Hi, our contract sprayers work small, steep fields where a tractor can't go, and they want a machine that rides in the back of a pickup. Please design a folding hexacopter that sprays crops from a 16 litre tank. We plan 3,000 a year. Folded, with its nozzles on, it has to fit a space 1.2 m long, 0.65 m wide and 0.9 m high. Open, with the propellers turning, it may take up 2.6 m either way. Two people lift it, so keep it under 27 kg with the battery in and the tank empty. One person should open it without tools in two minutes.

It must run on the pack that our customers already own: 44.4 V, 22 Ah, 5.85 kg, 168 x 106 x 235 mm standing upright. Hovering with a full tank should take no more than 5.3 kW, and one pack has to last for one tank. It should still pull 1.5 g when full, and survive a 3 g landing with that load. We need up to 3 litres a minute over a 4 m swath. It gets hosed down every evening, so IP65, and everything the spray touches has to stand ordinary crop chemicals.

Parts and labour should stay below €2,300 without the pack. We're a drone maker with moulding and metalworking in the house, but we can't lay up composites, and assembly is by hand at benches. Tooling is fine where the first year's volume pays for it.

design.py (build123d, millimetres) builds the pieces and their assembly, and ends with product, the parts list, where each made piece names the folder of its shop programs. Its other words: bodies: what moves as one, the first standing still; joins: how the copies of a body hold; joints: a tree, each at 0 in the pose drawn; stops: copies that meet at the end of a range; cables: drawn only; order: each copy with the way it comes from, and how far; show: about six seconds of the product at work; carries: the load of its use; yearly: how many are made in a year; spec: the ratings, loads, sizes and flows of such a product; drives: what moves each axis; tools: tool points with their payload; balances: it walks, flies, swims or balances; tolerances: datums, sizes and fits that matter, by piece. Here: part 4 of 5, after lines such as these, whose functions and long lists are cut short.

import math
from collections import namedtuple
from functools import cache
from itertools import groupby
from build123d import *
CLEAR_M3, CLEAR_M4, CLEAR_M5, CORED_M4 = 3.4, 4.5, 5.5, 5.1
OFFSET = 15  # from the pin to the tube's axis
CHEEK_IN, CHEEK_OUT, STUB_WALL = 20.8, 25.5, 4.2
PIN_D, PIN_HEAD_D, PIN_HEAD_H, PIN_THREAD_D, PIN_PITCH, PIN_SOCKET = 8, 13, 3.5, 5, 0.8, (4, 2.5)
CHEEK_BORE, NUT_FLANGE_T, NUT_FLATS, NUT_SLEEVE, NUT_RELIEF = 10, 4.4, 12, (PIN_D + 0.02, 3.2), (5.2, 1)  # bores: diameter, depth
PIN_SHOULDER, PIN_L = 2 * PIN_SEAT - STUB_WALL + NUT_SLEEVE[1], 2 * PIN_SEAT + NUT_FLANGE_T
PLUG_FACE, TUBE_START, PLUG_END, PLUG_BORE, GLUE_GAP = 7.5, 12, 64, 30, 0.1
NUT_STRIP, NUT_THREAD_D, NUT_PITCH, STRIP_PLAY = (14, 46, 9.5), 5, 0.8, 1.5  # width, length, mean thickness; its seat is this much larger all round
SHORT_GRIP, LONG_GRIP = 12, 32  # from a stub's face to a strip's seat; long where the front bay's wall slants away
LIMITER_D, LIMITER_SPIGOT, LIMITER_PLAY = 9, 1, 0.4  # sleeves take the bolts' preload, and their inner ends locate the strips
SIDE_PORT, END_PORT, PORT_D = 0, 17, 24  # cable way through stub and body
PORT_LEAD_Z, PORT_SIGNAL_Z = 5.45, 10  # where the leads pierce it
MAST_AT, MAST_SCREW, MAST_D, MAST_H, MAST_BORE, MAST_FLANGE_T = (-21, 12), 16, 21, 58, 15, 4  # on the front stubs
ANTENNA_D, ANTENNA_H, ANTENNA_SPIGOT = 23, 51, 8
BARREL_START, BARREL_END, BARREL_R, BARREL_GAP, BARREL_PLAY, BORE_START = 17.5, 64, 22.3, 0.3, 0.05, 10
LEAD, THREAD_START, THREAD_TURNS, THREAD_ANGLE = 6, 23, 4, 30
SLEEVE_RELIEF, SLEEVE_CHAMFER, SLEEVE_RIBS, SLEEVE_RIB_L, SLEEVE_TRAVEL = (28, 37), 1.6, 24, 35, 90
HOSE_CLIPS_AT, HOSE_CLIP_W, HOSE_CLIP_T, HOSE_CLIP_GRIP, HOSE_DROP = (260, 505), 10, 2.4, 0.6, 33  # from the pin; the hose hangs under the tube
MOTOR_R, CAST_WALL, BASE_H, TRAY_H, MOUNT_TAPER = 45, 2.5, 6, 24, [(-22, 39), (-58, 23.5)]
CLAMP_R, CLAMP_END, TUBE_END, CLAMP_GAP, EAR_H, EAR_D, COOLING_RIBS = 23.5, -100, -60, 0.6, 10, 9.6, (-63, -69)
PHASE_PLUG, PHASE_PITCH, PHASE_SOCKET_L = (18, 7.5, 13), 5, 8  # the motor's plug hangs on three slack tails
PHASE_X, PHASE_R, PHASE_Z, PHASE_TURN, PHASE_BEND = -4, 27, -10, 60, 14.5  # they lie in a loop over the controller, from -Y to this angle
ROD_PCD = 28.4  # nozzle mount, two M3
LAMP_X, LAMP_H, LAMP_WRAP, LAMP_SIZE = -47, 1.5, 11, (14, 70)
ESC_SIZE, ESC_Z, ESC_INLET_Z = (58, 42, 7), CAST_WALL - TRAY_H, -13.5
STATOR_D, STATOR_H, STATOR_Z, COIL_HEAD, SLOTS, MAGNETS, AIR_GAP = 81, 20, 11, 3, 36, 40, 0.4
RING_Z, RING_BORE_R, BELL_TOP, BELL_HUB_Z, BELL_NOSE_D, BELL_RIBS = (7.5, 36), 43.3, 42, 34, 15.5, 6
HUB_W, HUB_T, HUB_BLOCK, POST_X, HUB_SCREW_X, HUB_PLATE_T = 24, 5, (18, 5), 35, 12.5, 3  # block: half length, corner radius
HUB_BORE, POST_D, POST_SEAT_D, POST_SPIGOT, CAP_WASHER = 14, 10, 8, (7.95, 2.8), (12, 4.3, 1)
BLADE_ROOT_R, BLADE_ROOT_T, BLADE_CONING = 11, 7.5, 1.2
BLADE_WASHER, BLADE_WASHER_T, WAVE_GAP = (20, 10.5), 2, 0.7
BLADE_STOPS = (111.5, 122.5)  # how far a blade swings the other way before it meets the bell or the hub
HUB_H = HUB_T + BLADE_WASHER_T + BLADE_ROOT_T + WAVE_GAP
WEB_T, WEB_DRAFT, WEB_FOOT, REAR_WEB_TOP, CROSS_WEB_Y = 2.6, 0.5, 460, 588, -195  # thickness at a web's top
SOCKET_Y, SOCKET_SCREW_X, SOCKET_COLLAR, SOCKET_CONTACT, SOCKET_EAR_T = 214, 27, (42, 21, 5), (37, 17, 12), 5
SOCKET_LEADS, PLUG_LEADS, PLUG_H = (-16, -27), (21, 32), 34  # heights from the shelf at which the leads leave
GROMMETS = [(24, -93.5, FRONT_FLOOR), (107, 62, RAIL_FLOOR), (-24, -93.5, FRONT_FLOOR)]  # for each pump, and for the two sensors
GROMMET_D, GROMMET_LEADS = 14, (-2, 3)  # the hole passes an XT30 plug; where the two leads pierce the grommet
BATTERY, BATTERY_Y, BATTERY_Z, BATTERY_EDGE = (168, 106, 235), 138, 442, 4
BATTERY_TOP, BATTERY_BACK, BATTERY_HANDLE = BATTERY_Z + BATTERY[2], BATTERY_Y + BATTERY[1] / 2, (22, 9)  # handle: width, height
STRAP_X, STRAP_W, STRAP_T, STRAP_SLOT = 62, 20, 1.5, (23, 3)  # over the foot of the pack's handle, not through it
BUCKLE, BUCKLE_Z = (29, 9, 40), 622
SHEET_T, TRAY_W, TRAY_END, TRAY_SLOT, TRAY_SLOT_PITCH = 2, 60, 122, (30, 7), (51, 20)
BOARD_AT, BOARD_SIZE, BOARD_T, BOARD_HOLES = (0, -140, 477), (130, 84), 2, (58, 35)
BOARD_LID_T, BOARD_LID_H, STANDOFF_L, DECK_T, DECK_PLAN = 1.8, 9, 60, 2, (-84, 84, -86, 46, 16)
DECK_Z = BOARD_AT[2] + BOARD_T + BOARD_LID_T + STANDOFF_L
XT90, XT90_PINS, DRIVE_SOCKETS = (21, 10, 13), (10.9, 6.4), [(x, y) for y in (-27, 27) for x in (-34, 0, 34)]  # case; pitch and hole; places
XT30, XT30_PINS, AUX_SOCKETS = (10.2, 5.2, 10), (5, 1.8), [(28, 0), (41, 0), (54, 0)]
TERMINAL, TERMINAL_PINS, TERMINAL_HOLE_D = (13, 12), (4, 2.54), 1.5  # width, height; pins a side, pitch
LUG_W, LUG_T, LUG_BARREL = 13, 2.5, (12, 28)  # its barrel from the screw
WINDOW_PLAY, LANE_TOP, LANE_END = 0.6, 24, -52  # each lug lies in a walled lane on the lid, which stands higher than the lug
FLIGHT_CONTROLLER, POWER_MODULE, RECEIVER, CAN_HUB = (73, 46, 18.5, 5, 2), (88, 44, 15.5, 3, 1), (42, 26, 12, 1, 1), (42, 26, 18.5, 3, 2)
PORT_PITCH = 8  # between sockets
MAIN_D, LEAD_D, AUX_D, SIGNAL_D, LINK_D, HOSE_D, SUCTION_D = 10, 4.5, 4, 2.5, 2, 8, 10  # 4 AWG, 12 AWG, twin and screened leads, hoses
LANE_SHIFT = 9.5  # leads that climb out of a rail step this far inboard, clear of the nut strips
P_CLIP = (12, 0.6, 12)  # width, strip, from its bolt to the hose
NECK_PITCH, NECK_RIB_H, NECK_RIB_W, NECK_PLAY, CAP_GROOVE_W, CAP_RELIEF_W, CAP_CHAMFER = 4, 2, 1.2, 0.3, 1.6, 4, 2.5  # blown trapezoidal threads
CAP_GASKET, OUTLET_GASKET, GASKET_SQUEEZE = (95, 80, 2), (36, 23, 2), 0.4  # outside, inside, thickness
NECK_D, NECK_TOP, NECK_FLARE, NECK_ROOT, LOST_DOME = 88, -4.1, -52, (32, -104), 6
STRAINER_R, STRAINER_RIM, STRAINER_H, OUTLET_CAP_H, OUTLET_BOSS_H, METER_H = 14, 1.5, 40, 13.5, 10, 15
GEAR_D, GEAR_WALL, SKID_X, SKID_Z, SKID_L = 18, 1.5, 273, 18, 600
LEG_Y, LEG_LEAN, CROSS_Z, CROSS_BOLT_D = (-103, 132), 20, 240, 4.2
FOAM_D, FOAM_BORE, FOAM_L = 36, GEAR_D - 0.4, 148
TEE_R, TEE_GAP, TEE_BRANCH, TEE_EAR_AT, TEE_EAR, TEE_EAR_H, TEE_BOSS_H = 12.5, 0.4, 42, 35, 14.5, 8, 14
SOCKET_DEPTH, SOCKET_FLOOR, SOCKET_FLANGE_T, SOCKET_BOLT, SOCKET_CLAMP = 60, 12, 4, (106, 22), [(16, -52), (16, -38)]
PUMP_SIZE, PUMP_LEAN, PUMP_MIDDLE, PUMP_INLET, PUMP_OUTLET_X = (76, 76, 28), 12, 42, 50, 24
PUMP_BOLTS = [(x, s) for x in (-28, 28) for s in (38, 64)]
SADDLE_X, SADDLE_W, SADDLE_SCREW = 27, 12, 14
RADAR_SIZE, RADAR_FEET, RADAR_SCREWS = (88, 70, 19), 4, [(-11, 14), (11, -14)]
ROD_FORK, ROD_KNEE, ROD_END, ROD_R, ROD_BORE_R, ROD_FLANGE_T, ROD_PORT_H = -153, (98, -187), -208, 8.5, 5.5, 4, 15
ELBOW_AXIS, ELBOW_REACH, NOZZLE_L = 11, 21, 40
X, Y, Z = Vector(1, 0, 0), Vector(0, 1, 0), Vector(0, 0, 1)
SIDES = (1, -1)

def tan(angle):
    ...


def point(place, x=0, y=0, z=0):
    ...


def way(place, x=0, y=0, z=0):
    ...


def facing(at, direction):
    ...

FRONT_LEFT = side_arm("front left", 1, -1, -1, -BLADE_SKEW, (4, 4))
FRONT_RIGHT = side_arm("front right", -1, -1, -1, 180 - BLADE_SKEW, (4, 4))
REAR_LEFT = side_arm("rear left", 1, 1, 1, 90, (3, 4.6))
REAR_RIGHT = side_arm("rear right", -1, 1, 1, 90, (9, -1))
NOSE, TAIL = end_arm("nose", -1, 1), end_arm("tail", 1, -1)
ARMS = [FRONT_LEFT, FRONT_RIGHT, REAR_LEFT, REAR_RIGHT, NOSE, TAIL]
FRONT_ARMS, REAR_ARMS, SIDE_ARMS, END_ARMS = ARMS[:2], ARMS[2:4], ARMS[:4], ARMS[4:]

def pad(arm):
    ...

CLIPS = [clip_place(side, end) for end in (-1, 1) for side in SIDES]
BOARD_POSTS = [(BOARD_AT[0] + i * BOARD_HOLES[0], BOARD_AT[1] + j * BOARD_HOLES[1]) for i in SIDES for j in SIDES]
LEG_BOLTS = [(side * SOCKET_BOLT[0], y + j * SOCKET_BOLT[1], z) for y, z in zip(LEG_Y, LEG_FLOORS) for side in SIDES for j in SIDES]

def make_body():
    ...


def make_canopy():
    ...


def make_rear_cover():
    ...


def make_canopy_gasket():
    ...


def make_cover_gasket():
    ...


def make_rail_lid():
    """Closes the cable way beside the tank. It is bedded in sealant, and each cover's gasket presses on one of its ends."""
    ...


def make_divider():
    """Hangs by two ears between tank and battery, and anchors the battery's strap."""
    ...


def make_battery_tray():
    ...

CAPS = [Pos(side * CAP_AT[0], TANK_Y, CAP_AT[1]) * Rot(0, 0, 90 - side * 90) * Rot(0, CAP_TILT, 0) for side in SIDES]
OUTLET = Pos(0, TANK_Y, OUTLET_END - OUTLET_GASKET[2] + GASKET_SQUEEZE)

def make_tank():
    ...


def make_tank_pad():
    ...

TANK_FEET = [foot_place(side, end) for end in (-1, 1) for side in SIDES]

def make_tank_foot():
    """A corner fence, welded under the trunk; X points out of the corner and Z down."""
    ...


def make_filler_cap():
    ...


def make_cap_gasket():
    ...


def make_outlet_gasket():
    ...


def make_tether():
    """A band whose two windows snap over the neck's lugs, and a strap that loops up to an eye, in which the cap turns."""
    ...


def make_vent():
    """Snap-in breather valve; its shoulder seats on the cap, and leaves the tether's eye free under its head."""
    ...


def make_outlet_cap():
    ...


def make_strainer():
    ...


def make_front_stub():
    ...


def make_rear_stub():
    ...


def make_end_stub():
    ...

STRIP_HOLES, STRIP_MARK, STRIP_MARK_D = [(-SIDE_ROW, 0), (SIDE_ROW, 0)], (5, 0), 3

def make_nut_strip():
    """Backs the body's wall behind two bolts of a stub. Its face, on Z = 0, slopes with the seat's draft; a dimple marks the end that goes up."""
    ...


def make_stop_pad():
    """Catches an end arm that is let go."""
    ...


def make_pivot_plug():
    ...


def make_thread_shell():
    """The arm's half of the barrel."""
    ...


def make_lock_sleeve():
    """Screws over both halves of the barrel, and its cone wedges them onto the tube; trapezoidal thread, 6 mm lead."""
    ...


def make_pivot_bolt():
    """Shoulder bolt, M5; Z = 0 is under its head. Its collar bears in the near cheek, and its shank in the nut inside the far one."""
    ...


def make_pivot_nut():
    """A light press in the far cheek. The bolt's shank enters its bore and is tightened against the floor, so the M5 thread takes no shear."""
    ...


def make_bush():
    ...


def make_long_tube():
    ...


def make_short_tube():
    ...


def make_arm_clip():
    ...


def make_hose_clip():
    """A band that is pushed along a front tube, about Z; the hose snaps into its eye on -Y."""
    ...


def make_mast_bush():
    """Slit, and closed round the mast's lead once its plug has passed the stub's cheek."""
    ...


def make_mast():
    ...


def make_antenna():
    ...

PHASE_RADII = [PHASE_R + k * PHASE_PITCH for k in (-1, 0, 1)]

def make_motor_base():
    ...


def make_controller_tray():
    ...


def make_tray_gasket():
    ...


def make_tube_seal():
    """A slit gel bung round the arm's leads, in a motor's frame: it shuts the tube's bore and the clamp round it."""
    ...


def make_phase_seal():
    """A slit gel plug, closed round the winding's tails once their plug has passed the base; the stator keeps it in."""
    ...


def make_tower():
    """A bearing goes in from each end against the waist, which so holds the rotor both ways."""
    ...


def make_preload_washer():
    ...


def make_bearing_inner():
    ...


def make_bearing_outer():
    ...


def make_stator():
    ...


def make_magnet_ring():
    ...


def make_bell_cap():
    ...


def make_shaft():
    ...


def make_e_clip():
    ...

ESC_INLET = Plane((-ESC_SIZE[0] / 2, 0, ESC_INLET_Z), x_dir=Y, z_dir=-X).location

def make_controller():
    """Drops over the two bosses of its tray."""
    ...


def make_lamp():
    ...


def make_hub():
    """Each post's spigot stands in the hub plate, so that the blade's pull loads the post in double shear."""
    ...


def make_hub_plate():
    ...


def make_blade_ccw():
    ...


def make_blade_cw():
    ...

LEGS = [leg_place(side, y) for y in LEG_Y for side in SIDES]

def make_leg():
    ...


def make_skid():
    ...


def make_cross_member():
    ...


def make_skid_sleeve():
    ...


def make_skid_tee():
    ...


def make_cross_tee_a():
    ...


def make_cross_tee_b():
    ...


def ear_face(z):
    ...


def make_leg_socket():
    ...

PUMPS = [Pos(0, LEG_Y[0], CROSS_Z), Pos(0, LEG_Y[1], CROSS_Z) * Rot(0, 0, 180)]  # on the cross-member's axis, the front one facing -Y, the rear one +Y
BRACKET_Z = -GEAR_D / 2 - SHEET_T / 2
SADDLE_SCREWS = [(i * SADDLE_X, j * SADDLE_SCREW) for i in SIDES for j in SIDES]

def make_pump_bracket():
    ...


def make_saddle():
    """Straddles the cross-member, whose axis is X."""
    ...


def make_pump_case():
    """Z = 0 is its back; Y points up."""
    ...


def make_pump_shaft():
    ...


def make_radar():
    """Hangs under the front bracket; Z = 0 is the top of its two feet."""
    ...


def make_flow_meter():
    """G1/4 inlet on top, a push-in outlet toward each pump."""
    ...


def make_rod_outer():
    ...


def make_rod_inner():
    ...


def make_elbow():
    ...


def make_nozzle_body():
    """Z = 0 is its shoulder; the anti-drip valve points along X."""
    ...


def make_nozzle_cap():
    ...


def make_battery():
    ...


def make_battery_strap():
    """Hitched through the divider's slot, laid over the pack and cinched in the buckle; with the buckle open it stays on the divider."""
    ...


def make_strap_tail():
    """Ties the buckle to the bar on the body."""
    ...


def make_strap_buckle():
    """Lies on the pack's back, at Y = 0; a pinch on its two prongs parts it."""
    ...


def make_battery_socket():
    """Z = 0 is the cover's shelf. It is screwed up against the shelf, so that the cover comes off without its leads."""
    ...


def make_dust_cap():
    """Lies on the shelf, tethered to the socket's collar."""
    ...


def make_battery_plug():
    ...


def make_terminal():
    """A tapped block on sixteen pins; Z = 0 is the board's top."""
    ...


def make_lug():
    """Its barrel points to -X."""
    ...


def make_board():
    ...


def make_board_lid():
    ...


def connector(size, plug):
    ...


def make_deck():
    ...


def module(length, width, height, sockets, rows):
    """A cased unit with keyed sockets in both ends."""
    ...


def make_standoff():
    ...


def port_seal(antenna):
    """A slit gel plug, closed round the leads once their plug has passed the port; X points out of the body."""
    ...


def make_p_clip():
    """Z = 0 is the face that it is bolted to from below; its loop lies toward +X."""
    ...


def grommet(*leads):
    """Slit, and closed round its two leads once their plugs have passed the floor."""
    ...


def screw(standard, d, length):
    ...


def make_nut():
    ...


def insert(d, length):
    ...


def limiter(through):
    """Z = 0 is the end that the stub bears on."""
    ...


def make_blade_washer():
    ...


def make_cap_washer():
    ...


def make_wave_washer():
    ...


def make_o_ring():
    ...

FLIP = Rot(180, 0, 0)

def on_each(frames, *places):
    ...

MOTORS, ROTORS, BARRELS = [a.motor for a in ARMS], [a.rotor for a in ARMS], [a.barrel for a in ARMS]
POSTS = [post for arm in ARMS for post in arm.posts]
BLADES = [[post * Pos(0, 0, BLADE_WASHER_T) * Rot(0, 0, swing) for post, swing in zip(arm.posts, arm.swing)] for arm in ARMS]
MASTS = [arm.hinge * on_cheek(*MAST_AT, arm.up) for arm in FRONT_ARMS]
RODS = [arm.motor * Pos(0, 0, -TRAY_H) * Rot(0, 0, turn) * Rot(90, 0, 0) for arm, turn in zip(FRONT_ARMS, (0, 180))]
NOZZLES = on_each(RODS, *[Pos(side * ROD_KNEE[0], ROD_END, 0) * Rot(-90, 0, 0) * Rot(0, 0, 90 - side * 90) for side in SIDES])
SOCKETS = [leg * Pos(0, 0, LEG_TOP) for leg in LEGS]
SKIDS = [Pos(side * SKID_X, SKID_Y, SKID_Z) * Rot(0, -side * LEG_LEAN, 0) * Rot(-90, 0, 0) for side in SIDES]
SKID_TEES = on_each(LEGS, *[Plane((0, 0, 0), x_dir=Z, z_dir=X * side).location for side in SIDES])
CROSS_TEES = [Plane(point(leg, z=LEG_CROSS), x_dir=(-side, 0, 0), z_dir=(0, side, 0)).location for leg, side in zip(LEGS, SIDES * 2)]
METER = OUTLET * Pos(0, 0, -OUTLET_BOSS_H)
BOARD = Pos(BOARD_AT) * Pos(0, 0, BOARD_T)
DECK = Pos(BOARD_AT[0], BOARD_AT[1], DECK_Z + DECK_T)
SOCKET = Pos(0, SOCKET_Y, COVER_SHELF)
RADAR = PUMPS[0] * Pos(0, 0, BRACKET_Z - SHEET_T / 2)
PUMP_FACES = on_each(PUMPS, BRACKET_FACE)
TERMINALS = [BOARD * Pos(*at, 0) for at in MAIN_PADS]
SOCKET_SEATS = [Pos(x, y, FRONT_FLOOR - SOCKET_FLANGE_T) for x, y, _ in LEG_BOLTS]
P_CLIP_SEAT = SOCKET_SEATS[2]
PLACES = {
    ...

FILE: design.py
    "Hub plate": on_each(ROTORS, Pos(0, 0, BELL_TOP + HUB_H)),
    "Hub screw": on_each(ROTORS, *[Pos(side * HUB_SCREW_X, 0, BELL_TOP + HUB_H + HUB_PLATE_T) for side in SIDES]),
    "Cap washer": on_each(POSTS, Pos(0, 0, HUB_H - HUB_T + HUB_PLATE_T)),
    "Blade screw": on_each(POSTS, Pos(0, 0, HUB_H - HUB_T + HUB_PLATE_T + CAP_WASHER[2])),
    "Blade washer": POSTS,
    "Wave washer": on_each(POSTS, Pos(0, 0, BLADE_WASHER_T + BLADE_ROOT_T)),
    "Blade CCW": [b for arm, pair in zip(ARMS, BLADES) if arm.spin > 0 for b in pair],
    "Blade CW": [b for arm, pair in zip(ARMS, BLADES) if arm.spin < 0 for b in pair],
    "Leg": LEGS, "Leg socket": SOCKETS, "Skid": SKIDS,
    "Cross member": [Pos(0, y, CROSS_Z) * Rot(0, 90, 0) for y in LEG_Y],
    "Skid sleeve": on_each(SKIDS, Pos(0, 0, -SKID_L / 2), FLIP * Pos(0, 0, -SKID_L / 2)),
    "Socket insert": [Pos(at) * FLIP for at in LEG_BOLTS],
    "Socket bolt": [seat * FLIP * Pos(0, 0, 2 * P_CLIP[1] * (seat is P_CLIP_SEAT)) for seat in SOCKET_SEATS], "P clip": [P_CLIP_SEAT],
    "Collar screw": on_each(SOCKETS, *[facing((x, ear_face(z), z), Y) for x, z in SOCKET_CLAMP]),
    "Collar nut": on_each(SOCKETS, *[facing((x, -ear_face(z), z), -Y) for x, z in SOCKET_CLAMP]),
    "Skid tee": SKID_TEES, "Cross tee A": CROSS_TEES, "Cross tee B": on_each(CROSS_TEES, FLIP),
    "Tee screw": on_each(SKID_TEES, Pos(TEE_EAR_AT, TEE_EAR, TEE_EAR_H)) + on_each(CROSS_TEES,
        *[Pos(TEE_EAR_AT, side * TEE_EAR, TEE_EAR_H) for side in SIDES]),
    "Tee bolt": on_each(SKID_TEES[::2] + CROSS_TEES, Pos(0, 0, TEE_BOSS_H)),
    "Tee nut": on_each(SKID_TEES[::2] + CROSS_TEES, FLIP * Pos(0, 0, TEE_BOSS_H)),
    "Pump bracket": PUMPS, "Pump": PUMP_FACES, "Pump shaft": on_each(PUMP_FACES, Pos(0, PUMP_MIDDLE, 0)),
    "Pump screw": on_each(PUMP_FACES, *[Pos(*at, -SHEET_T) * FLIP for at in PUMP_BOLTS]),
    "Saddle": on_each(PUMPS, *[Pos(side * SADDLE_X, 0, 0) for side in SIDES]),
    "Saddle screw": on_each(PUMPS, *[Pos(*at, BRACKET_Z - SHEET_T / 2) * FLIP for at in SADDLE_SCREWS]),
    "Terrain radar": [RADAR], "Radar screw": [RADAR * Pos(*at, SHEET_T) for at in RADAR_SCREWS],
    "Tank foot": TANK_FEET,
    "Filler cap": CAPS, "Tether": CAPS, "Vent": CAPS,
    "Cap gasket": on_each(CAPS, Pos(0, 0, NECK_TOP - GASKET_SQUEEZE / 2)),

    "Outlet gasket": [OUTLET * Pos(0, 0, -GASKET_SQUEEZE / 2)],
    "Outlet cap": [OUTLET], "Strainer": [OUTLET * Pos(0, 0, -STRAINER_RIM)], "Flow meter": [METER],
    "Y rod outer half": RODS, "Y rod inner half": on_each(RODS, Rot(0, 180, 0)),
    "Rod screw": on_each(RODS, *[facing((side * ROD_PCD / 2, -ROD_FLANGE_T, 0), -Y) for side in SIDES]),
    "Hose elbow": on_each(RODS, Pos(0, ROD_FORK, ROD_PORT_H)),
    "Nozzle body": NOZZLES, "Nozzle cap": on_each(NOZZLES, Pos(0, 0, -NOZZLE_L)),
    "Battery": [Pos(0, BATTERY_Y, BATTERY_Z)], "Battery socket": [SOCKET], "Battery plug": [SOCKET], "Dust cap": [SOCKET],
    "Battery strap": [Pos(STRAP_X, 0, 0)], "Strap tail": [Pos(STRAP_X, 0, 0)], "Strap buckle": [Pos(STRAP_X, BATTERY_BACK, BUCKLE_Z)],
    "Holder screw": [SOCKET * Pos(side * SOCKET_SCREW_X, 0, 0) for side in SIDES],
    "Distribution board": [Pos(BOARD_AT)], "Board lid": [BOARD],
    "Main terminal": TERMINALS, "Main lug": on_each(TERMINALS, Pos(0, 0, TERMINAL[1])), "Lug screw": on_each(TERMINALS, Pos(0, 0, TERMINAL[1] + LUG_T)),
    "Board insert": [Pos(x, y, BOARD_AT[2]) for x, y in BOARD_POSTS],
    "Standoff": [Pos(x, y, DECK_Z - STANDOFF_L) for x, y in BOARD_POSTS],
    "Deck": [DECK * Pos(0, 0, -DECK_T)], "Deck screw": [Pos(x, y, DECK_Z + DECK_T) for x, y in BOARD_POSTS],
    "Drive socket": [BOARD * Pos(*at, 0) for at in DRIVE_SOCKETS], "Drive plug": [BOARD * Pos(*at, XT90[2]) for at in DRIVE_SOCKETS],
    "Auxiliary socket": [BOARD * Pos(*at, 0) for at in AUX_SOCKETS], "Auxiliary plug": [BOARD * Pos(*at, XT30[2]) for at in AUX_SOCKETS],
    "Flight controller": [DECK * Pos(0, -10, 0)], "Power module": [DECK * Pos(0, -61, 0)],
    "Receiver": [DECK * Pos(27, 30, 0)], "CAN hub": [DECK * Pos(-27, 30, 0)],
}


def copies(name, piece):
    return [piece.moved(place) for place in PLACES[name]]


if __name__ == "__main__":
    assembly = Compound(children=[
        *copies("Body", make_body()),  # Body
        *copies("Canopy", make_canopy()),  # Canopy
        *copies("Rear cover", make_rear_cover()),  # Rear cover
        *copies("Canopy gasket", make_canopy_gasket()),  # Canopy gasket
        *copies("Cover gasket", make_cover_gasket()),  # Cover gasket
        *copies("Rail lid", make_rail_lid()),  # Rail lid
        *copies("Divider", make_divider()),  # Divider
        *copies("Battery tray", make_battery_tray()),  # Battery tray
        *copies("Grommet", grommet(AUX_D, LINK_D)),  # Grommet
        *copies("Sensor grommet", grommet(LINK_D, LINK_D)),  # Sensor grommet
        *copies("Front stub", make_front_stub()),  # Front stub
        *copies("Rear stub", make_rear_stub()),  # Rear stub
        *copies("End stub", make_end_stub()),  # End stub
        *copies("Nut strip", make_nut_strip()),  # Nut strip
        *copies("Stop pad", make_stop_pad()),  # Stop pad
        *copies("Pivot bolt", make_pivot_bolt()),  # Pivot bolt
        *copies("Pivot nut", make_pivot_nut()),  # Pivot nut
        *copies("Arm clip", make_arm_clip()),  # Arm clip
        *copies("Hose clip", make_hose_clip()),  # Hose clip
        *copies("P clip", make_p_clip()),  # P clip
        *copies("Antenna mast", make_mast()),  # Antenna mast
        *copies("Mast bush", make_mast_bush()),  # Mast bush
        *copies("Antenna", make_antenna()),  # Antenna
        *copies("Pivot plug", make_pivot_plug()),  # Pivot plug
        *copies("Pivot bush", make_bush()),  # Pivot bush
        *copies("Long tube", make_long_tube()),  # Long tube
        *copies("Short tube", make_short_tube()),  # Short tube
        *copies("Thread shell", make_thread_shell()),  # Thread shell
        *copies("Lock sleeve", make_lock_sleeve()),  # Lock sleeve
        *copies("Sleeve ring", make_o_ring()),  # Sleeve ring
        *copies("Motor base", make_motor_base()),  # Motor base
        *copies("Controller tray", make_controller_tray()),  # Controller tray
        *copies("Tray gasket", make_tray_gasket()),  # Tray gasket
        *copies("Bearing tower", make_tower()),  # Bearing tower
        *copies("Stator", make_stator()),  # Stator
        *copies("Speed controller", make_controller()),  # Speed controller
        *copies("Controller plug", connector(XT90, True)),  # Controller plug
        *copies("Phase plug", connector(PHASE_PLUG, True)),  # Phase plug
        *copies("Phase seal", make_phase_seal()),  # Phase seal
        *copies("Tube seal", make_tube_seal()),  # Tube seal
        *copies("Lamp", make_lamp()),  # Lamp
        *copies("Bearing outer ring", make_bearing_outer()),  # Bearing outer ring
        *copies("Bearing inner ring", make_bearing_inner()),  # Bearing inner ring
        *copies("Preload washer", make_preload_washer()),  # Preload washer
        *copies("Bell cap", make_bell_cap()),  # Bell cap
        *copies("Magnet ring", make_magnet_ring()),  # Magnet ring
        *copies("Rotor shaft", make_shaft()),  # Rotor shaft
        *copies("Shaft clip", make_e_clip()),  # Shaft clip
        *copies("Propeller hub", make_hub()),  # Propeller hub
        *copies("Hub plate", make_hub_plate()),  # Hub plate
        *copies("Blade CCW", make_blade_ccw()),  # Blade CCW
        *copies("Blade CW", make_blade_cw()),  # Blade CW
        *copies("Leg", make_leg()),  # Leg
        *copies("Leg socket", make_leg_socket()),  # Leg socket
        *copies("Skid", make_skid()),  # Skid
        *copies("Cross member", make_cross_member()),  # Cross member
        *copies("Skid sleeve", make_skid_sleeve()),  # Skid sleeve
        *copies("Skid tee", make_skid_tee()),  # Skid tee
        *copies("Cross tee A", make_cross_tee_a()),  # Cross tee A
        *copies("Cross tee B", make_cross_tee_b()),  # Cross tee B
        *copies("Pump bracket", make_pump_bracket()),  # Pump bracket
        *copies("Pump", make_pump_case()),  # Pump
        *copies("Pump shaft", make_pump_shaft()),  # Pump shaft
        *copies("Saddle", make_saddle()),  # Saddle
        *copies("Terrain radar", make_radar()),  # Terrain radar
        *copies("Tank", make_tank()),  # Tank
        *copies("Tank pad", make_tank_pad()),  # Tank pad
        *copies("Tank foot", make_tank_foot()),  # Tank foot
        *copies("Filler cap", make_filler_cap()),  # Filler cap
        *copies("Tether", make_tether()),  # Tether
        *copies("Vent", make_vent()),  # Vent
        *copies("Cap gasket", make_cap_gasket()),  # Cap gasket
        *copies("Outlet gasket", make_outlet_gasket()),  # Outlet gasket
        *copies("Outlet cap", make_outlet_cap()),  # Outlet cap
        *copies("Strainer", make_strainer()),  # Strainer
        *copies("Flow meter", make_flow_meter()),  # Flow meter
        *copies("Y rod outer half", make_rod_outer()),  # Y rod outer half
        *copies("Y rod inner half", make_rod_inner()),  # Y rod inner half
        *copies("Hose elbow", make_elbow()),  # Hose elbow
        *copies("Nozzle body", make_nozzle_body()),  # Nozzle body
        *copies("Nozzle cap", make_nozzle_cap()),  # Nozzle cap
        *copies("Battery", make_battery()),  # Battery
        *copies("Battery socket", make_battery_socket()),  # Battery socket
        *copies("Battery plug", make_battery_plug()),  # Battery plug
        *copies("Dust cap", make_dust_cap()),  # Dust cap
        *copies("Battery strap", make_battery_strap()),  # Battery strap
        *copies("Strap tail", make_strap_tail()),  # Strap tail
        *copies("Strap buckle", make_strap_buckle()),  # Strap buckle
        *copies("Main terminal", make_terminal()),  # Main terminal
        *copies("Main lug", make_lug()),  # Main lug
        *copies("Distribution board", make_board()),  # Distribution board
        *copies("Board lid", make_board_lid()),  # Board lid
        *copies("Standoff", make_standoff()),  # Standoff
        *copies("Deck", make_deck()),  # Deck
        *copies("Front port seal", port_seal(True)),  # Front port seal
        *copies("Port seal", port_seal(False)),  # Port seal
        *copies("Cap washer", make_cap_washer()),  # Cap washer
        *copies("Blade washer", make_blade_washer()),  # Blade washer
        *copies("Wave washer", make_wave_washer()),  # Wave washer
        *copies("Drive socket", connector(XT90, False)),  # Drive socket
        *copies("Drive plug", connector(XT90, True)),  # Drive plug
        *copies("Auxiliary socket", connector(XT30, False)),  # Auxiliary socket
        *copies("Auxiliary plug", connector(XT30, True)),  # Auxiliary plug
        *copies("Flight controller", module(*FLIGHT_CONTROLLER)),  # Flight controller
        *copies("Power module", module(*POWER_MODULE)),  # Power module
        *copies("Receiver", module(*RECEIVER)),  # Receiver
        *copies("CAN hub", module(*CAN_HUB)),  # CAN hub
        *copies("Canopy screw", screw("TAPPING", 2.9, 9.5)),  # Canopy screw
        *copies("Cover screw", screw("TAPPING", 2.9, 9.5)),  # Cover screw
        *copies("Wing screw", screw("ISO7380", 3, 6)),  # Wing screw
        *copies("Lid screw", screw("TAPPING", 2.9, 9.5)),  # Lid screw
        *copies("Stub bolt", screw("ISO4762", 5, 25)),  # Stub bolt
        *copies("Short limiter", limiter(SHORT_GRIP)),  # Short limiter
        *copies("Long limiter", limiter(LONG_GRIP)),  # Long limiter
        *copies("Short through bolt", screw("ISO4762", 5, 25)),  # Short through bolt
        *copies("Long through bolt", screw("ISO4762", 5, 45)),  # Long through bolt
        *copies("Clip screw", screw("TAPPING", 3.5, 13)),  # Clip screw
        *copies("Mast screw", screw("ISO4762", 3, 8)),  # Mast screw
        *copies("Shell screw", screw("ISO10642", 3, 8)),  # Shell screw
        *copies("Clamp screw", screw("ISO4762", 4, 20)),  # Clamp screw
        *copies("Tray screw", screw("ISO4762", 3, 10)),  # Tray screw
        *copies("Hub screw", screw("ISO7380", 4, 25)),  # Hub screw
        *copies("Blade screw", screw("ISO7380", 4, 12)),  # Blade screw
        *copies("Socket insert", insert(5, 8)),  # Socket insert
        *copies("Socket bolt", screw("ISO4762", 5, 12)),  # Socket bolt
        *copies("Collar screw", screw("ISO4762", 4, 16)),  # Collar screw
        *copies("Collar nut", make_nut()),  # Collar nut
        *copies("Tee screw", screw("TAPPING", 2.9, 16)),  # Tee screw
        *copies("Tee bolt", screw("ISO7380", 4, 35)),  # Tee bolt
        *copies("Tee nut", make_nut()),  # Tee nut
        *copies("Pump screw", screw("ISO7380", 4, 8)),  # Pump screw
        *copies("Saddle screw", screw("TAPPING", 2.9, 9.5)),  # Saddle screw
        *copies("Radar screw", screw("ISO7380", 3, 8)),  # Radar screw
        *copies("Rod screw", screw("ISO4762", 3, 10)),  # Rod screw
        *copies("Holder screw", screw("ISO7380", 3, 8)),  # Holder screw
        *copies("Board insert", insert(3, 6)),  # Board insert
        *copies("Deck screw", screw("ISO7380", 3, 8)),  # Deck screw
        *copies("Lug screw", screw("ISO4762", 6, 10)),  # Lug screw
    ])


# ---------------------------------------------------------------- cables and hoses
def cable(d, finish, through):
    return {"d": d, "finish": finish, "through": [[body, [round(v, 2) for v in at], [round(v, 3) for v in heading]] for body, at, heading in through]}


def run(d, finish, *corners):
    """A cable along corners of (body, point), each rounded to a little over three diameters; from one body to the next it hangs free."""
    through = []
    for body, stretch in groupby(corners, key=lambda corner: corner[0]):
        points = [Vector(p) for _, p in stretch]
        headings = [(b - a).normalized() for a, b in zip(points, points[1:])]
        through += [[body, points[0], headings[0]]]
        for at, before, after in zip(points[1:], headings, headings[1:]):
            reach = max(3.2 * d * tan(before.get_angle(after) / 2), d / 2)
            through += [[body, at - before * reach, before], [body, at + after * reach, after]]
        through += [[body, points[-1], headings[-1]]]
    return cable(d, finish, through)


def fixed(*points):
    return [("frame", p) for p in points]


def carried(arm, place, *points):
    return [(arm.name + " arm", point(place, *p)) for p in points]


def through_hinge(arm, z, across):
    """From inside the body, through the stub, round the knuckle, down the tube and through its seal to the controller's plug."""
    entry = [(-29, SIDE_PORT), (8, SIDE_PORT), (24, 14), (32, OFFSET)] if arm in SIDE_ARMS else [(-30, END_PORT), (8, END_PORT), (18, END_PORT - 1)]
    straight, down = (-220, -150) if across else (-140, -80)
    return [*fixed(*[point(pad(arm), *p, z) for p in entry]), *carried(arm, arm.root, (TUBE_START, OFFSET, z), (arm.reach + straight, OFFSET, z)),
            *carried(arm, arm.motor, (down, across, ESC_INLET_Z)), *carried(arm, arm.motor * ESC_INLET, (across, 0, 0.7 * XT90[2]))]


def phase_tail(arm, r):
    """From a coil's head down through the base and round the tray: the loop is the slack by which the plug is seated, in sight, before the tray is shut."""
    drop = [(arm.motor * Pos(PHASE_X - PHASE_BEND, -r, z), -Z) for z in (STATOR_Z - COIL_HEAD, PHASE_Z + PHASE_BEND)]
    loop = [(arm.motor * Pos(PHASE_X, 0, PHASE_Z) * Rot(0, 0, -90 + k * (90 + PHASE_TURN) / 4) * Pos(r, 0, 0), Y) for k in range(5)]
    return cable(LEAD_D, "black rubber", [(arm.name + " arm", place.position, way(place, *heading)) for place, heading in drop + loop])


def over_web(x, z, layer, pitch=7):
    """Out of a lane in the rail, inboard past the nut strips and over the rear web, one lead above another."""
    high, early, inboard = REAR_WEB_TOP + 8 + pitch * layer, 0.6 * pitch * layer, -math.copysign(1, x) * X
    foot, crest = Vector(x, 112 - early, z), Vector(x, 175 - early, high)
    climb = [foot + (crest - foot) * part + inboard * shift for part, shift in ((0, 0), (0.45, 0), (0.75, LANE_SHIFT), (1, LANE_SHIFT))]
    return [*climb, Vector(x, 229, high) + inboard * (LANE_SHIFT + 2 * layer + 2)]


def to_hinge(arm, start, x, z, layer):
    """From a start in the front bay; the rear arms' leads go along a lane at x, z in a rail."""
    side = -1 if arm in (FRONT_RIGHT, REAR_RIGHT) else 1
    rail = [(side * x, start[1], z), (side * x, 150 - 12 * (layer == 2), z)]
    tail = [rail[0], *over_web(x, z, layer), (45 - 6 * layer, 240 + 3 * layer, 542 + 6 * layer)]
    return {NOSE: [(start[0], -212, z)], TAIL: tail, REAR_LEFT: rail, REAR_RIGHT: rail}.get(arm, rail[:1])


def drive_leads(arm, socket, lanes):
    """Each lead joins like poles of the plug on the board and the plug on the controller."""
    leads = []
    for layer, (pole, (x, z)) in enumerate(zip(SIDES, lanes)):
        pin = XT90_PINS[0] / 2 * pole * (-1 if socket[0] < 0 else 1)
        plug = point(BOARD, socket[0] + pin, socket[1], 1.7 * XT90[2])
        over, hole = (plug.X, plug.Y, z), -PORT_LEAD_Z * pole * arm.up
        leads.append(run(LEAD_D, "black rubber", *fixed(plug, over, *to_hinge(arm, over, x, z, layer)), *through_hinge(arm, hole, pin)))
    return leads


MODULES = {"Flight controller": FLIGHT_CONTROLLER, "Power module": POWER_MODULE, "Receiver": RECEIVER, "CAN hub": CAN_HUB}


def port(name, side, k, row=0):
    """The floor of a module's socket: at which end, how far from the middle, in which row from below."""
    length, _, height, _, rows = MODULES[name]
    return point(PLACES[name][0], side * (length / 2 - 4), PORT_PITCH * k, height / 2 + PORT_PITCH * (row - (rows - 1) / 2))


def signal_lead(arm, side, k, x):
    start = port("Flight controller", side, k)
    _, y, z = start
    lane = {NOSE: [(-72, y, z), (-72, -230, z), (point(pad(arm), z=PORT_SIGNAL_Z).X, -230, z)],
            TAIL: [(x - 7, y, z), *to_hinge(arm, (x, -125), x, z, 2)]}.get(arm) or to_hinge(arm, tuple(start), x, z, 2)
    return run(SIGNAL_D, "black rubber", *fixed(start, *lane), *through_hinge(arm, PORT_SIGNAL_Z, 0))


def link(a, b, x, *over):
    """From one socket to another, round the modules' ends."""
    return run(LINK_D, "black rubber", *fixed(a, (x, a.Y, a.Z), *[(x, *at) for at in over], (x, b.Y, b.Z), b))


def spray_hose(arm, side, supply):
    """From a pump, outside the body, up the hinge's axis, so that folding only twists it, and under the tube to the Y rod."""
    under, elbow = -arm.up * HOSE_DROP, ROD_PORT_H + ELBOW_AXIS
    return run(HOSE_D, "black rubber", *fixed(*supply, *[point(arm.hinge, z=under - arm.up * drop) for drop in (66, 36)]),
               *carried(arm, arm.root, (0, 0, under - arm.up * 32), (0, 0, under - arm.up * 3), (BARREL_END, OFFSET, under),
                        (arm.reach + CLAMP_END, OFFSET, under)),
               *carried(arm, RODS[side < 0], (-side * 35, -35, elbow), (0, -85, elbow), (0, ROD_FORK + 6, elbow)))


def pump_top(k, side, rise):
    return point(PUMP_FACES[k], side * PUMP_OUTLET_X, PUMP_MIDDLE + PUMP_SIZE[1] / 2 + 7 + rise, 9)


def down_grommet(k, hole, above, below):
    x, y, z = GROMMETS[k]
    return [(x + GROMMET_LEADS[hole], y, z + above), (x + GROMMET_LEADS[hole], y, z - below)]


def aux_plug(k, rise=0):
    return point(BOARD, *AUX_SOCKETS[k], 1.7 * XT30[2] + rise)


def main_leads():
    """One above the other from the pack to its plug, with a loop to pull it by, and from the socket through the right rail to the lugs."""
    out, side = [], -SOCKET_COLLAR[0] / 2
    for layer, k, colour in ((1, 0, "red rubber"), (0, 1, "black rubber")):
        lug = point(PLACES["Main lug"][k], -LUG_BARREL[1], 0, MAIN_D / 2)
        z, end, top = 506 + (MAIN_D + 1) * layer, point(SOCKET, side, 4, SOCKET_LEADS[k]), point(SOCKET, side + 1, 0, PLUG_LEADS[layer])
        out += [run(MAIN_D, colour, *fixed(lug, (LANE_END - 10, lug.Y, lug.Z), (-113, lug.Y + 5 * layer, z), *over_web(-113, z, layer, MAIN_D + 1),
                                           end - X * 18, end)),
                run(MAIN_D, colour, *fixed(top, (-122, top.Y, top.Z), (-122, BATTERY_Y + 8, top.Z), (-BATTERY[0] / 2, BATTERY_Y + 8, top.Z)))]
    return out


def cables():  # leads and hoses
    fc, power, hub = "Flight controller", "Power module", "CAN hub"
    sockets = {FRONT_RIGHT: 0, NOSE: 1, FRONT_LEFT: 2, REAR_RIGHT: 3, TAIL: 4, REAR_LEFT: 5}
    lanes = {REAR_LEFT: ((106, 518), (106, 524)), TAIL: ((114, 530), (114, 536)), REAR_RIGHT: ((105.5, 530), (105.5, 536))}
    out = main_leads() + [lead for arm in ARMS for lead in drive_leads(arm, DRIVE_SOCKETS[sockets[arm]], lanes.get(arm, ((66, 517), (66, 523))))]
    for arm in ARMS:
        out += [phase_tail(arm, r) for r in PHASE_RADII]
        out += [run(1.2, "black rubber", *carried(arm, arm.motor, (LAMP_X, 0, -TRAY_H), (LAMP_X, 0, -19), (-38, 14, -19), (-ESC_SIZE[0] / 2, 14, -19)))]
    # the pumps and the power module, from their fused sockets
    out += [run(AUX_D, "black rubber", *fixed(aux_plug(0), aux_plug(0, 16), *down_grommet(0, 0, 50, 30), pump_top(0, -1, 25), pump_top(0, -1, 0))),
            run(AUX_D, "black rubber", *fixed(aux_plug(1), aux_plug(1, 14), (100, -122, 510), *down_grommet(1, 0, 20, 30), (76, 90, 398),
                                          pump_top(1, -1, 25), pump_top(1, -1, 0))),
            run(AUX_D, "black rubber", *fixed(aux_plug(2), aux_plug(2, 38), (72, -160, 534), (99, -184, 538), (72, -201, 550.5), port(power, 1, 0)))]
    # the flight controller's lower sockets: six speed controllers and two pumps
    out += [signal_lead(*lead) for lead in ((FRONT_LEFT, 1, -2, 95), (TAIL, 1, -1, 114), (REAR_LEFT, 1, 0, 104), (NOSE, -1, -2, 0),
                                            (FRONT_RIGHT, -1, -1, 95), (REAR_RIGHT, -1, 1, 105))]
    rear, front = port(fc, 1, 1), port(fc, 1, 2)
    out += [run(LINK_D, "black rubber", *fixed(rear, (96, rear.Y, rear.Z), (96, 20, 512), (96, 72, 512), *down_grommet(1, 1, 20, 30), (80, 92, 398),
                                               pump_top(1, -1, 25) + Y * 4, pump_top(1, -1, 0) + Y * 4)),
            run(LINK_D, "black rubber", *fixed(front, (72, front.Y, front.Z), (72, -89, front.Z), *down_grommet(0, 1, 50, 30),
                                               pump_top(0, -1, 25) - Y * 4, pump_top(0, -1, 0) - Y * 4))]
    # its upper sockets: both masts, the receiver, its 5 V supply and the CAN hub
    for arm, mast, side in zip(FRONT_ARMS, MASTS, SIDES):
        end = port(fc, side, 0, 1)
        out += [run(SIGNAL_D, "black rubber", *fixed(point(mast, z=MAST_H - ANTENNA_SPIGOT), point(mast, z=-16),
                                                     *[point(pad(arm), x, 0, -PORT_SIGNAL_Z) for x in (4, -34)], (side * 92, end.Y, end.Z), end))]
    out += [link(port("Receiver", 1, 0), port(fc, 1, 2, 1), 62), link(port(power, -1, 1), port(fc, -1, -2, 1), -56),
            link(port(hub, -1, -1, 1), port(fc, -1, 2, 1), -56)]
    # the CAN hub's other sockets: its 12 V supply, the pack's data pins, the radar and the flow meter
    data, radar, meter = port(hub, -1, 1, 1), port(hub, -1, 0), port(hub, -1, 1)
    out += [link(port(power, -1, 0), port(hub, -1, 0, 1), -63, (-180, 565), (-135, 565)),
            run(LINK_D, "black rubber", *fixed(data, (-104, data.Y, data.Z), (-104, 131, data.Z), (-94.5, 141, data.Z), (-94.5, 185, 591),
                                               (-93.5, 206, 591), (-80, 215, 565),
                                               (0, SOCKET_Y, 555), point(SOCKET, z=SOCKET_LEADS[1] - MAIN_D + 3))),
            run(LINK_D, "black rubber", *fixed(radar, (-68, radar.Y, radar.Z), (-68, -86, radar.Z), *down_grommet(2, 0, 50, 30), (-32, -76, 390),
                                               point(RADAR, -32, 34, -17), point(RADAR, -32, 19, -17))),
            run(LINK_D, "black rubber", *fixed(meter, (-60, meter.Y, meter.Z), (-60, -88, meter.Z), *down_grommet(2, 1, 58, 30), (-28, -72, 390),
                                               (-28, -72, 177), point(METER, -35, 0, -8), point(METER, -15, 0, -8)))]
    # liquid: tank, strainer, flow meter, pumps, Y rods; no hose enters the body or an arm
    for face, end, y in zip(PUMP_FACES, (-1, 1), (LEG_Y[0] + 27, LEG_Y[1] - 27)):
        start, inlet = point(METER, 0, end * 16, 7 - METER_H), point(face, 0, PUMP_INLET, 2)
        out += [run(SUCTION_D, "black rubber", *fixed(start, (0, y, start.Z), (0, y, inlet.Z - abs(y - inlet.Y) * tan(PUMP_LEAN)), inlet))]
    held = point(P_CLIP_SEAT, P_CLIP[2], 0, -HOSE_D / 2 - 2 * P_CLIP[1])
    out += [spray_hose(FRONT_LEFT, 1, [pump_top(0, 1, -12), pump_top(0, 1, 50)]),
            spray_hose(FRONT_RIGHT, -1, [pump_top(1, 1, -12), pump_top(1, 1, 25), (-100, 90, 410), held + Y * 60, held - Y * 45,
                                         (-115, -170, 411)])]
    return out


# ---------------------------------------------------------------- product
def every(*pieces):
    return [f"{piece}-{k + 1}" for piece in pieces for k in range(len(PLACES[piece]))]


def share(piece, k, among):
    """The copies of a piece that fall to the k-th of so many arms, legs or pumps."""
    names = every(piece)
    return names[k * len(names) // among:(k + 1) * len(names) // among]


def own(k, *pieces):
    return [name for piece in pieces for name in share(piece, k, len(ARMS))]


def one(k, piece):
    return own(k, piece)[0]


TUBES, STUBS = every("Long tube", "Short tube"), every("Front stub", "Rear stub", "End stub")
PORT_SEALS, LIMITERS = every("Front port seal", "Port seal"), every("Short limiter", "Long limiter")
HOLDING_CLIPS = [every("Arm clip")[k] for k in (2, 3, 0, 1)]
ROD_PIECES = ["Y rod outer half", "Y rod inner half", "Rod screw", "Hose elbow", "Nozzle body", "Nozzle cap"]


def blades_of(k):
    same = [arm for arm in ARMS if arm.spin == ARMS[k].spin]
    return share("Blade CCW" if ARMS[k].spin > 0 else "Blade CW", same.index(ARMS[k]), len(same))


def stub_bolts(k):
    """The four bolts that lie nearest to an arm's pad."""
    bolts = [(name, place) for piece in ("Short through bolt", "Long through bolt", "Stub bolt") for name, place in zip(every(piece), PLACES[piece])]
    return [name for name, place in sorted(bolts, key=lambda bolt: (bolt[1].position - pad(ARMS[k]).position).length)[:4]]


def put(names, direction=None, travel=40):
    step = {"put": [names] if isinstance(names, str) else list(names)}
    return step if direction is None else {**step, "from": [round(v, 5) for v in direction], "travel": travel}


def fit(names, travel=40, sense=1):
    """Brings each copy in along its own Z; those that come the same way share a step."""
    steps = {}
    for name in names:
        piece, _, k = name.rpartition("-")
        steps.setdefault(tuple(round(v, 5) for v in way(PLACES[piece][int(k) - 1], z=sense)), []).append(name)
    return [put(together, direction, travel) for direction, together in steps.items()]


def group(name, steps, direction, travel):
    return [{"group": name, "steps": steps}, put("@" + name, direction, travel)]


def screwed_on(name, steps, place, sense):
    """A cap that is built aside and screwed onto its neck."""
    aside, on = group(name, steps, way(place, z=sense), 50)
    return [aside, {**on, "lead": NECK_PITCH, "at": list(place.position)}]

def arm_steps(k):
    """An arm is built aside with its leads in the tube. Both plugs are seated in the controller by hand, on slack leads, before the tray is closed."""
    arm = ARMS[k]
    up, out = way(arm.motor, z=1), way(arm.motor, 1)
    (low_outer, top_outer), (low_inner, top_inner) = own(k, "Bearing outer ring"), own(k, "Bearing inner ring")
    bell = [put(own(k, "Bell cap")), put(own(k, "Magnet ring"), -up), put(own(k, "Rotor shaft"), up, 60)]
    motor = [put(own(k, "Motor base")), put(own(k, "Bearing tower"), -up), put([low_outer, low_inner], -up), put([top_outer, top_inner], up),
             put(own(k, "Phase seal"), up), put(own(k, "Stator"), up), put(own(k, "Preload washer"), up),
             *group(arm.name + " bell", bell, up, 60), put(own(k, "Shaft clip"), way(arm.rotor, -1), 16)]
    tray = [put(own(k, "Controller tray")), put(own(k, "Speed controller"), up), put(own(k, "Controller plug"), -out, 7),
            *fit(own(k, "Phase plug"), 7), put(own(k, "Lamp"), -up), put(own(k, "Tray gasket"), up)]
    sleeve = [put(own(k, "Lock sleeve")), put(own(k, "Sleeve ring"), out, 15)]
    bands = [put(name, out, arm.reach) for name in share("Hose clip", k, 2) if arm in FRONT_ARMS]
    steps = [put(TUBES[k]), put(own(k, "Pivot plug"), -out, 70), *fit(own(k, "Pivot bush"), 10), put(own(k, "Thread shell"), way(arm.root, y=-1)),
             *fit(own(k, "Shell screw")), *group(arm.name + " sleeve", sleeve, out, arm.reach), *bands, put(own(k, "Tube seal"), out, 15),
             *group(arm.name + " motor", motor, up, 50), *group(arm.name + " tray", tray, -up, 50), *fit(own(k, "Clamp screw", "Tray screw"))]
    away = way(pad(arm), 1) if arm in SIDE_ARMS else out
    return [*group(arm.name + " arm", steps, away, 300 if arm in SIDE_ARMS else 60), *fit(own(k, "Pivot bolt"), 60)]


def propeller_steps(k):
    up = way(ARMS[k].motor, z=1)
    return [put(names, up, 30) for names in (own(k, "Propeller hub"), own(k, "Blade washer"), blades_of(k), own(k, "Wave washer"),
                                             own(k, "Hub plate"), own(k, "Cap washer"), own(k, "Hub screw", "Blade screw"))]


def gear_steps(k):
    """One leg frame: two legs, their sockets and the cross-member with its pump."""
    face, pair = PUMP_FACES[k], (2 * k, 2 * k + 1)
    mine = lambda piece: share(piece, k, 2)
    pump = [put(mine("Pump bracket")), put(mine("Pump") + mine("Pump shaft"), way(face, z=1)), *fit(mine("Pump screw"))]
    steps = [put(mine("Cross member")), put(mine("Saddle"), Z), *group(f"pump {k + 1}", pump, way(face, y=-1), 90), *fit(mine("Saddle screw"))]
    if k == 0:
        steps += [put("Terrain radar-1", -Z), *fit(every("Radar screw"))]
    for j in pair:
        back = way(CROSS_TEES[j], z=1)
        steps += [put(f"Cross tee B-{j + 1}", -back), put(f"Leg-{j + 1}", back), put(f"Cross tee A-{j + 1}", back),
                  *fit(share("Tee screw", 4 + j, 8) + [f"Tee bolt-{j + 5}"]), *fit([f"Tee nut-{j + 5}"]),
                  *fit([f"Leg socket-{j + 1}"], 70), *fit(share("Collar screw", j, 4)), *fit(share("Collar nut", j, 4))]
    return [*group(f"leg frame {k + 1}", steps, -Z, 60), *[put("P clip-1", -Z, 10)] * (k == 0), *fit(mine("Socket bolt"))]


def skid_steps(k):
    legs = (k, k + 2)
    inner, outer = [f"Skid tee-{2 * j + 2}" for j in legs], [f"Skid tee-{2 * j + 1}" for j in legs]
    return [*fit(inner), put(f"Skid-{k + 1}", way(LEGS[k], 1)), *fit(outer),
            *fit([name for j in legs for name in share("Tee screw", j, 8)] + [f"Tee bolt-{j + 1}" for j in legs]),
            *fit([f"Tee nut-{j + 1}" for j in legs]), *fit(share("Skid sleeve", k, 2), FOAM_L + 10, -1)]


def rod_steps(k):
    mine, rod = lambda piece: share(piece, k, 2), RODS[k]
    steps = [put(mine("Y rod inner half")), put(mine("Y rod outer half"), way(rod, z=1)), *fit(mine("Hose elbow"))]
    steps += [put([body, cap], way(rod, y=-1)) for body, cap in zip(mine("Nozzle body"), mine("Nozzle cap"))]
    return [*group(f"Y rod {k + 1}", steps, way(rod, y=-1), 40), *fit(mine("Rod screw"), 15)]


def order():
    """Arms, antennas, pumps and radar come with their leads and plugs on. The plugs go in through the open ports and floor holes; then the slit
    seals are closed round the leads, and the plugs are seated under the open canopy. A unit is changed the same way round."""
    board = [put("Distribution board-1"), put(every("Drive socket", "Auxiliary socket", "Main terminal"), Z)]
    outlet = [put("Outlet cap-1"), put("Strainer-1", Z), put("Outlet gasket-1", Z, 60)]
    tank = [put("Tank-1"), *fit(every("Tank foot")), *screwed_on("outlet", outlet, OUTLET, -1), put("Flow meter-1", -Z)]
    for k, cap in enumerate(CAPS, 1):
        lid = [put(f"Filler cap-{k}"), put(f"Cap gasket-{k}", way(cap, z=-1))]
        tank += [*fit([f"Tether-{k}"]), *screwed_on(f"cap {k}", lid, cap, 1), *fit([f"Vent-{k}"], 15)]  # the strap is bent aside for the cap
    cover = [put("Rear cover-1"), put("Battery socket-1", -Z), *fit(every("Holder screw")), put("Dust cap-1", Z)]
    strips = [{"put": [name], "path": [[round(3 * v, 5) for v in way(place, z=-1)], [0, 0, 150]]}
              for name, place in zip(every("Nut strip"), PLACES["Nut strip"])]
    steps = [put("Body-1"), *fit(every("Socket insert", "Board insert"), 15), *fit(LIMITERS), *strips,
             *group("board", board, Z, 150), put("Board lid-1", Z, 150), put(every("Standoff"), Z, 150)]
    for k, arm in enumerate(ARMS):
        stop = fit(share("Stop pad", END_ARMS.index(arm), 2), 15) if arm in END_ARMS else []
        steps += [*group(arm.name + " stub", [put(STUBS[k]), *fit(own(k, "Pivot nut"), 15), *stop], way(pad(arm), 1), 60),
                  *fit(stub_bolts(k), 80)]
    steps += [*[put(name, way(clip, 1)) for name, clip in zip(every("Arm clip"), CLIPS)], *fit(every("Clip screw")), put("Battery tray-1", -Z)]
    steps += [*gear_steps(0), *gear_steps(1), *skid_steps(0), *skid_steps(1), *fit(every("Mast bush"))]
    for k, mast in enumerate(MASTS, 1):
        steps += group(f"mast {k}", [put(f"Antenna mast-{k}"), *fit([f"Antenna-{k}"])], way(mast, z=1), 40)
    steps += [*fit(every("Mast screw"), 15), *[step for k in (4, 5, 0, 1, 2, 3) for step in arm_steps(k)]]
    steps += [*[put(seal, way(pad(arm), -1), 19 if arm in FRONT_ARMS else 8) for seal, arm in zip(PORT_SEALS, ARMS)],
              put(every("Grommet", "Sensor grommet"), -Z, 15), put(every("Drive plug", "Auxiliary plug"), Z, 150)]
    steps += [put(every("Rail lid"), Z, 60), put("Divider-1", Z, 200), put(every("Lid screw", "Tank pad"), Z, 60),
              put(every("Canopy gasket", "Cover gasket"), Z), *group("cover", cover, Z, 60), *fit(every("Cover screw", "Wing screw"))]
    steps += [put(every("Main lug"), Z, 150), put(every("Lug screw"), Z, 150),  # the socket's leads have been drawn forward through the rail
              put("Deck-1", Z, 100), put(every("Deck screw"), Z, 100), put(every(*MODULES), Z, 100), put("Canopy-1", Z, 80), put(every("Canopy screw"), Z),
              *rod_steps(0), *rod_steps(1), put("Strap buckle-1", Z), {"put": ["Strap tail-1"], "in_place": "tied"},
              put("Battery-1", Z, 260), {"put": ["Battery strap-1"], "in_place": "threaded"}, *group("tank", tank, Z, 520), put("Battery plug-1", Z, 100)]
    return steps + [step for k in range(len(ARMS)) for step in propeller_steps(k)]


def bodies():
    out = {"frame": ["Body-1"]}
    for k, arm in enumerate(ARMS):
        out[arm.name + " arm"] = [TUBES[k], *own(k, "Pivot plug", "Pivot bush", "Thread shell", "Shell screw", "Motor base", "Controller tray",
                                                 "Bearing tower", "Stator", "Speed controller", "Controller plug", "Phase plug", "Phase seal",
                                                 "Tube seal", "Lamp", "Tray gasket", "Clamp screw", "Tray screw", "Bearing outer ring"),
                                  *[name for piece in ROD_PIECES + ["Hose clip"] if arm in FRONT_ARMS for name in share(piece, k, 2)]]
        out[arm.name + " sleeve"] = own(k, "Lock sleeve", "Sleeve ring")
        out[arm.name + " rotor"] = own(k, "Bell cap", "Magnet ring", "Rotor shaft", "Shaft clip", "Bearing inner ring", "Propeller hub", "Hub plate",
                                       "Hub screw", "Blade screw", "Cap washer", "Blade washer", "Wave washer", "Preload washer")
        out.update({f"{arm.name} blade {j + 1}": [name] for j, name in enumerate(blades_of(k))})
    return {**out, "front pump shaft": ["Pump shaft-1"], "rear pump shaft": ["Pump shaft-2"]}


def joint(name, kind, on, moves, place, sense=1, **more):
    return {"name": name, "type": kind, "on": on, "moves": moves, "at": list(place.position), "axis": list(way(place, z=sense)), **more}


UNFOLDED = {arm.name + " fold": arm.fold for arm in ARMS}
SPREAD = {f"{arm.name} blade {j + 1}": -swing for arm in ARMS for j, swing in enumerate(arm.swing)}
LOCKED = {arm.name + " lock": 360 * SLEEVE_TRAVEL / LEAD for arm in ARMS}


def joints():
    # the end arms hang on their stops by their weight
    out = []
    for k, arm in enumerate(ARMS):
        name = arm.name
        first = {other.name + " fold": other.fold for other in {FRONT_RIGHT: [FRONT_LEFT], TAIL: FRONT_ARMS}.get(arm, [])}
        out += [joint(name + " fold", "hinge", "frame", name + " arm", arm.hinge, range=[0, arm.fold], after=first,
                      holds_by=[HOLDING_CLIPS[k], TUBES[k]] if arm in SIDE_ARMS else "hand"),
                joint(name + " lock", "screw", name + " arm", name + " sleeve", PLACES["Lock sleeve"][k], -1, pitch=LEAD,
                      range=[0, LOCKED[name + " lock"]], after=UNFOLDED, comes_out=True, holds_by=[one(k, "Sleeve ring"), TUBES[k]]),
                joint(name + " rotor", "hinge", name + " arm", name + " rotor", arm.rotor * Pos(0, 0, STATOR_Z), arm.spin, after=UNFOLDED)]
        for j, (blade_name, washer) in enumerate(zip(blades_of(k), own(k, "Wave washer"))):
            far = -arm.swing[j] - math.copysign(BLADE_STOPS[::arm.spin][j], arm.swing[j])
            out += [joint(f"{name} blade {j + 1}", "hinge", name + " rotor", f"{name} blade {j + 1}", BLADES[k][j], range=sorted([0, far]),
                          after=UNFOLDED, holds_by=[washer, blade_name])]
    return out + [joint(end + " pump", "hinge", "frame", end + " pump shaft", place) for end, place in zip(("front", "rear"), PLACES["Pump shaft"])]


def joins():
    def pairs(first, second, how):
        a, b = every(first) if isinstance(first, str) else first, every(second) if isinstance(second, str) else second
        return [[name, b[k * len(b) // len(a)], how] for k, name in enumerate(a)]

    return [
        # the inserts are knurled and melted in
        *pairs(every("Socket insert", "Board insert"), "Body", "press"), *pairs("Stop pad", "End stub", "glue"),
        *pairs(LIMITERS, "Body", "press"),  # knurled and melted in, flush with the pad
        *pairs("Nut strip", "Body", "glue"),  # bedded in polyurethane sealant, which shuts the holes in the wall; the bolts carry the load
        *pairs("Pivot nut", STUBS, "press"), *pairs(every("Grommet", "Sensor grommet"), "Body", "snap"), *pairs(PORT_SEALS, "Body", "press"),
        *pairs("Mast bush", "Front stub", "press"),
        *pairs("Pivot plug", TUBES, "glue"), *pairs("Pivot bush", "Pivot plug", "press"), *pairs("Motor base", TUBES, "clamp"),
        *pairs("Controller tray", TUBES, "clamp"), *pairs("Tube seal", TUBES, "press"), *pairs("Hose clip", TUBES[:2], "press"),
        *pairs("Bearing tower", "Motor base", "glue"), *pairs("Stator", "Bearing tower", "glue"),
        *pairs("Bearing outer ring", "Bearing tower", "press"), *pairs("Phase seal", "Motor base", "press"),
        *pairs("Bearing inner ring", "Rotor shaft", "glue"),  # retaining compound, which sets while the wave washer preloads the pair
        *pairs("Rotor shaft", "Bell cap", "press"), *pairs("Magnet ring", "Bell cap", "glue"), *pairs("Shaft clip", "Rotor shaft", "snap"),
        *pairs("Speed controller", "Controller tray", "glue"), *pairs("Lamp", "Controller tray", "glue"), *pairs("Antenna", "Antenna mast", "glue"),
        *pairs("Leg socket", "Leg", "clamp"), *pairs("Skid tee", "Leg", "clamp"), *pairs("Cross tee A", "Cross member", "clamp"),
        *pairs("Cross tee B", "Cross member", "clamp"),
        *pairs("Saddle", "Cross member", "clamp"), *pairs("Skid sleeve", "Skid", "press"),
        *pairs("Rail lid", "Body", "glue"),  # bedded in sealant
        *pairs("Tank pad", "Rail lid", "glue"), *pairs(every("Canopy gasket", "Cover gasket"), "Body", "glue"),  # self-adhesive
        *pairs("Tank foot", "Tank", "weld"), *pairs("Vent", "Filler cap", "snap"), *pairs("Cap gasket", "Filler cap", "snap"),
        *pairs("Tether", "Tank", "snap"),
        # the tank rests on its weight between guide ribs, behind ramped detents that a firm pull overcomes
        *pairs("Rail lid", "Tank", "snap"),
        # the strap holds the pack down on its tray; both its ends stay on the aircraft
        *[["Battery strap-1", name, "tie"] for name in every("Divider", "Battery", "Strap buckle")],
        *[["Strap tail-1", name, "tie"] for name in every("Body", "Strap buckle")],
        *pairs("Y rod outer half", "Y rod inner half", "weld"), *pairs("Nozzle body", "Y rod outer half", "glue"),
        *pairs(every("Drive socket", "Auxiliary socket", "Main terminal"), "Distribution board", "solder"),
        # plugs hold by their sprung contacts and pull out by hand
        *pairs("Drive plug", "Drive socket", "press"), *pairs("Auxiliary plug", "Auxiliary socket", "press"),
        *pairs("Controller plug", "Speed controller", "press"), *pairs("Phase plug", "Speed controller", "press"),
        *pairs(every("Battery plug", "Dust cap"), "Battery socket", "press"),
        *pairs(every(*MODULES), "Deck", "glue"),  # on foam tape
    ]


def thread(male, d, pitch, start, end):
    return {"male": male, "d": d, "pitch": pitch, "from": list(start), "to": list(end)}


def made(folder, material, finish, **more):
    return {"folder": folder, "material": material, "finish": finish, **more}


def bought(name, material, finish, grams, **more):
    return {"bought": name, "material": material, "finish": finish, "grams": grams, **more}


def standard(name, finish="blackened steel"):
    return {"bought": name, "material": "stainless steel A2", "finish": finish}


BLACK, ORANGE, NYLON, CAST, SHEET, BAR = "#232325 plastic", "#f27a18 plastic", "PA6-GF30", "aluminium A380", "aluminium 5052-H32", "aluminium 6061-T6"
GEL_PLUG = "slit gel cable entry plug for a {} mm hole, IP66"
SLIT_GROMMET = f"slit rubber grommet for a {GROMMET_D} mm hole in a 3 mm panel, IP66"
LIMITER = f"knurled compression limiter for M5, {CLEAR_M5} x {LIMITER_D} x {{}}"
MAIN_PLUG = "anti-spark connector 60 V 300 A, 500 A for 10 s, with signal pins"
PAINT, ANODISED, CARBON = "#232325 paint", "black anodised", "#1d1d1f plastic"
MOTOR, PUMP, NOZZLE = "frameless outrunner motor 8120, 36 slots, 40 magnets, 100 KV, 48 V 80 A", "brushless motor 48 V 60 W with diaphragm pump head, 5 l/min, 4.8 bar, controller built in", "anti-drip spray nozzle with ceramic flat-fan tip"  # tips of size 02, 0.8 l/min at 3 bar

product = {
    "name": "Folding crop spraying hexacopter, 16 litres",
    "yearly": 3000,
    "pieces": {
        "Body": made("body", NYLON, BLACK),
        "Canopy": made("canopy", "ASA", ORANGE),
        "Rear cover": made("rear_cover", "ASA", ORANGE),
        "Canopy gasket": made("canopy_gasket", "foam", "black rubber"),  # closed-cell silicone sponge
        "Cover gasket": made("cover_gasket", "foam", "black rubber"),  # closed-cell silicone sponge
        "Rail lid": made("rail_lid", SHEET, ANODISED),
        "Divider": made("divider", SHEET, "#55565a paint"),
        "Battery tray": made("battery_tray", SHEET, "#55565a paint"),
        "Front stub": made("front_stub", CAST, PAINT),
        "Rear stub": made("rear_stub", CAST, PAINT),
        "End stub": made("end_stub", CAST, PAINT),
        "Nut strip": made("nut_strip", BAR, ANODISED,
                          threads=[thread(False, NUT_THREAD_D, NUT_PITCH, (*at, -LIMITER_SPIGOT), (*at, -NUT_STRIP[2])) for at in STRIP_HOLES]),
        "Pivot bolt": made("pivot_bolt", "stainless steel 304", "stainless steel",
                           threads=[thread(True, PIN_THREAD_D, PIN_PITCH, (0, 0, -PIN_SHOULDER - PIN_PITCH), (0, 0, -PIN_L))]),
        "Pivot nut": made("pivot_nut", "stainless steel 303", "stainless steel",
                          threads=[thread(False, PIN_THREAD_D, PIN_PITCH, (0, 0, NUT_FLANGE_T), (0, 0, NUT_SLEEVE[1] + NUT_RELIEF[1] - STUB_WALL))]),
        "Pivot plug": made("pivot_plug", CAST, PAINT),
        "Thread shell": made("thread_shell", NYLON, BLACK),
        "Lock sleeve": made("lock_sleeve", NYLON, BLACK),
        "Arm clip": made("arm_clip", "TPU", BLACK),  # 72 Shore D
        "Hose clip": made("hose_clip", "TPU", BLACK),
        "Stop pad": made("stop_pad", "rubber EPDM", "black rubber"),
        "Antenna mast": made("antenna_mast", NYLON, BLACK),
        "Motor base": made("motor_base", CAST, PAINT),
        "Controller tray": made("controller_tray", CAST, PAINT),
        "Tray gasket": made("tray_gasket", "silicone", "black rubber"),
        "Bearing tower": made("bearing_tower", BAR, "aluminium"),
        "Bell cap": made("bell_cap", CAST, PAINT),
        "Rotor shaft": made("rotor_shaft", "stainless steel 303", "stainless steel"),
        "Propeller hub": made("propeller_hub", BAR, ANODISED),
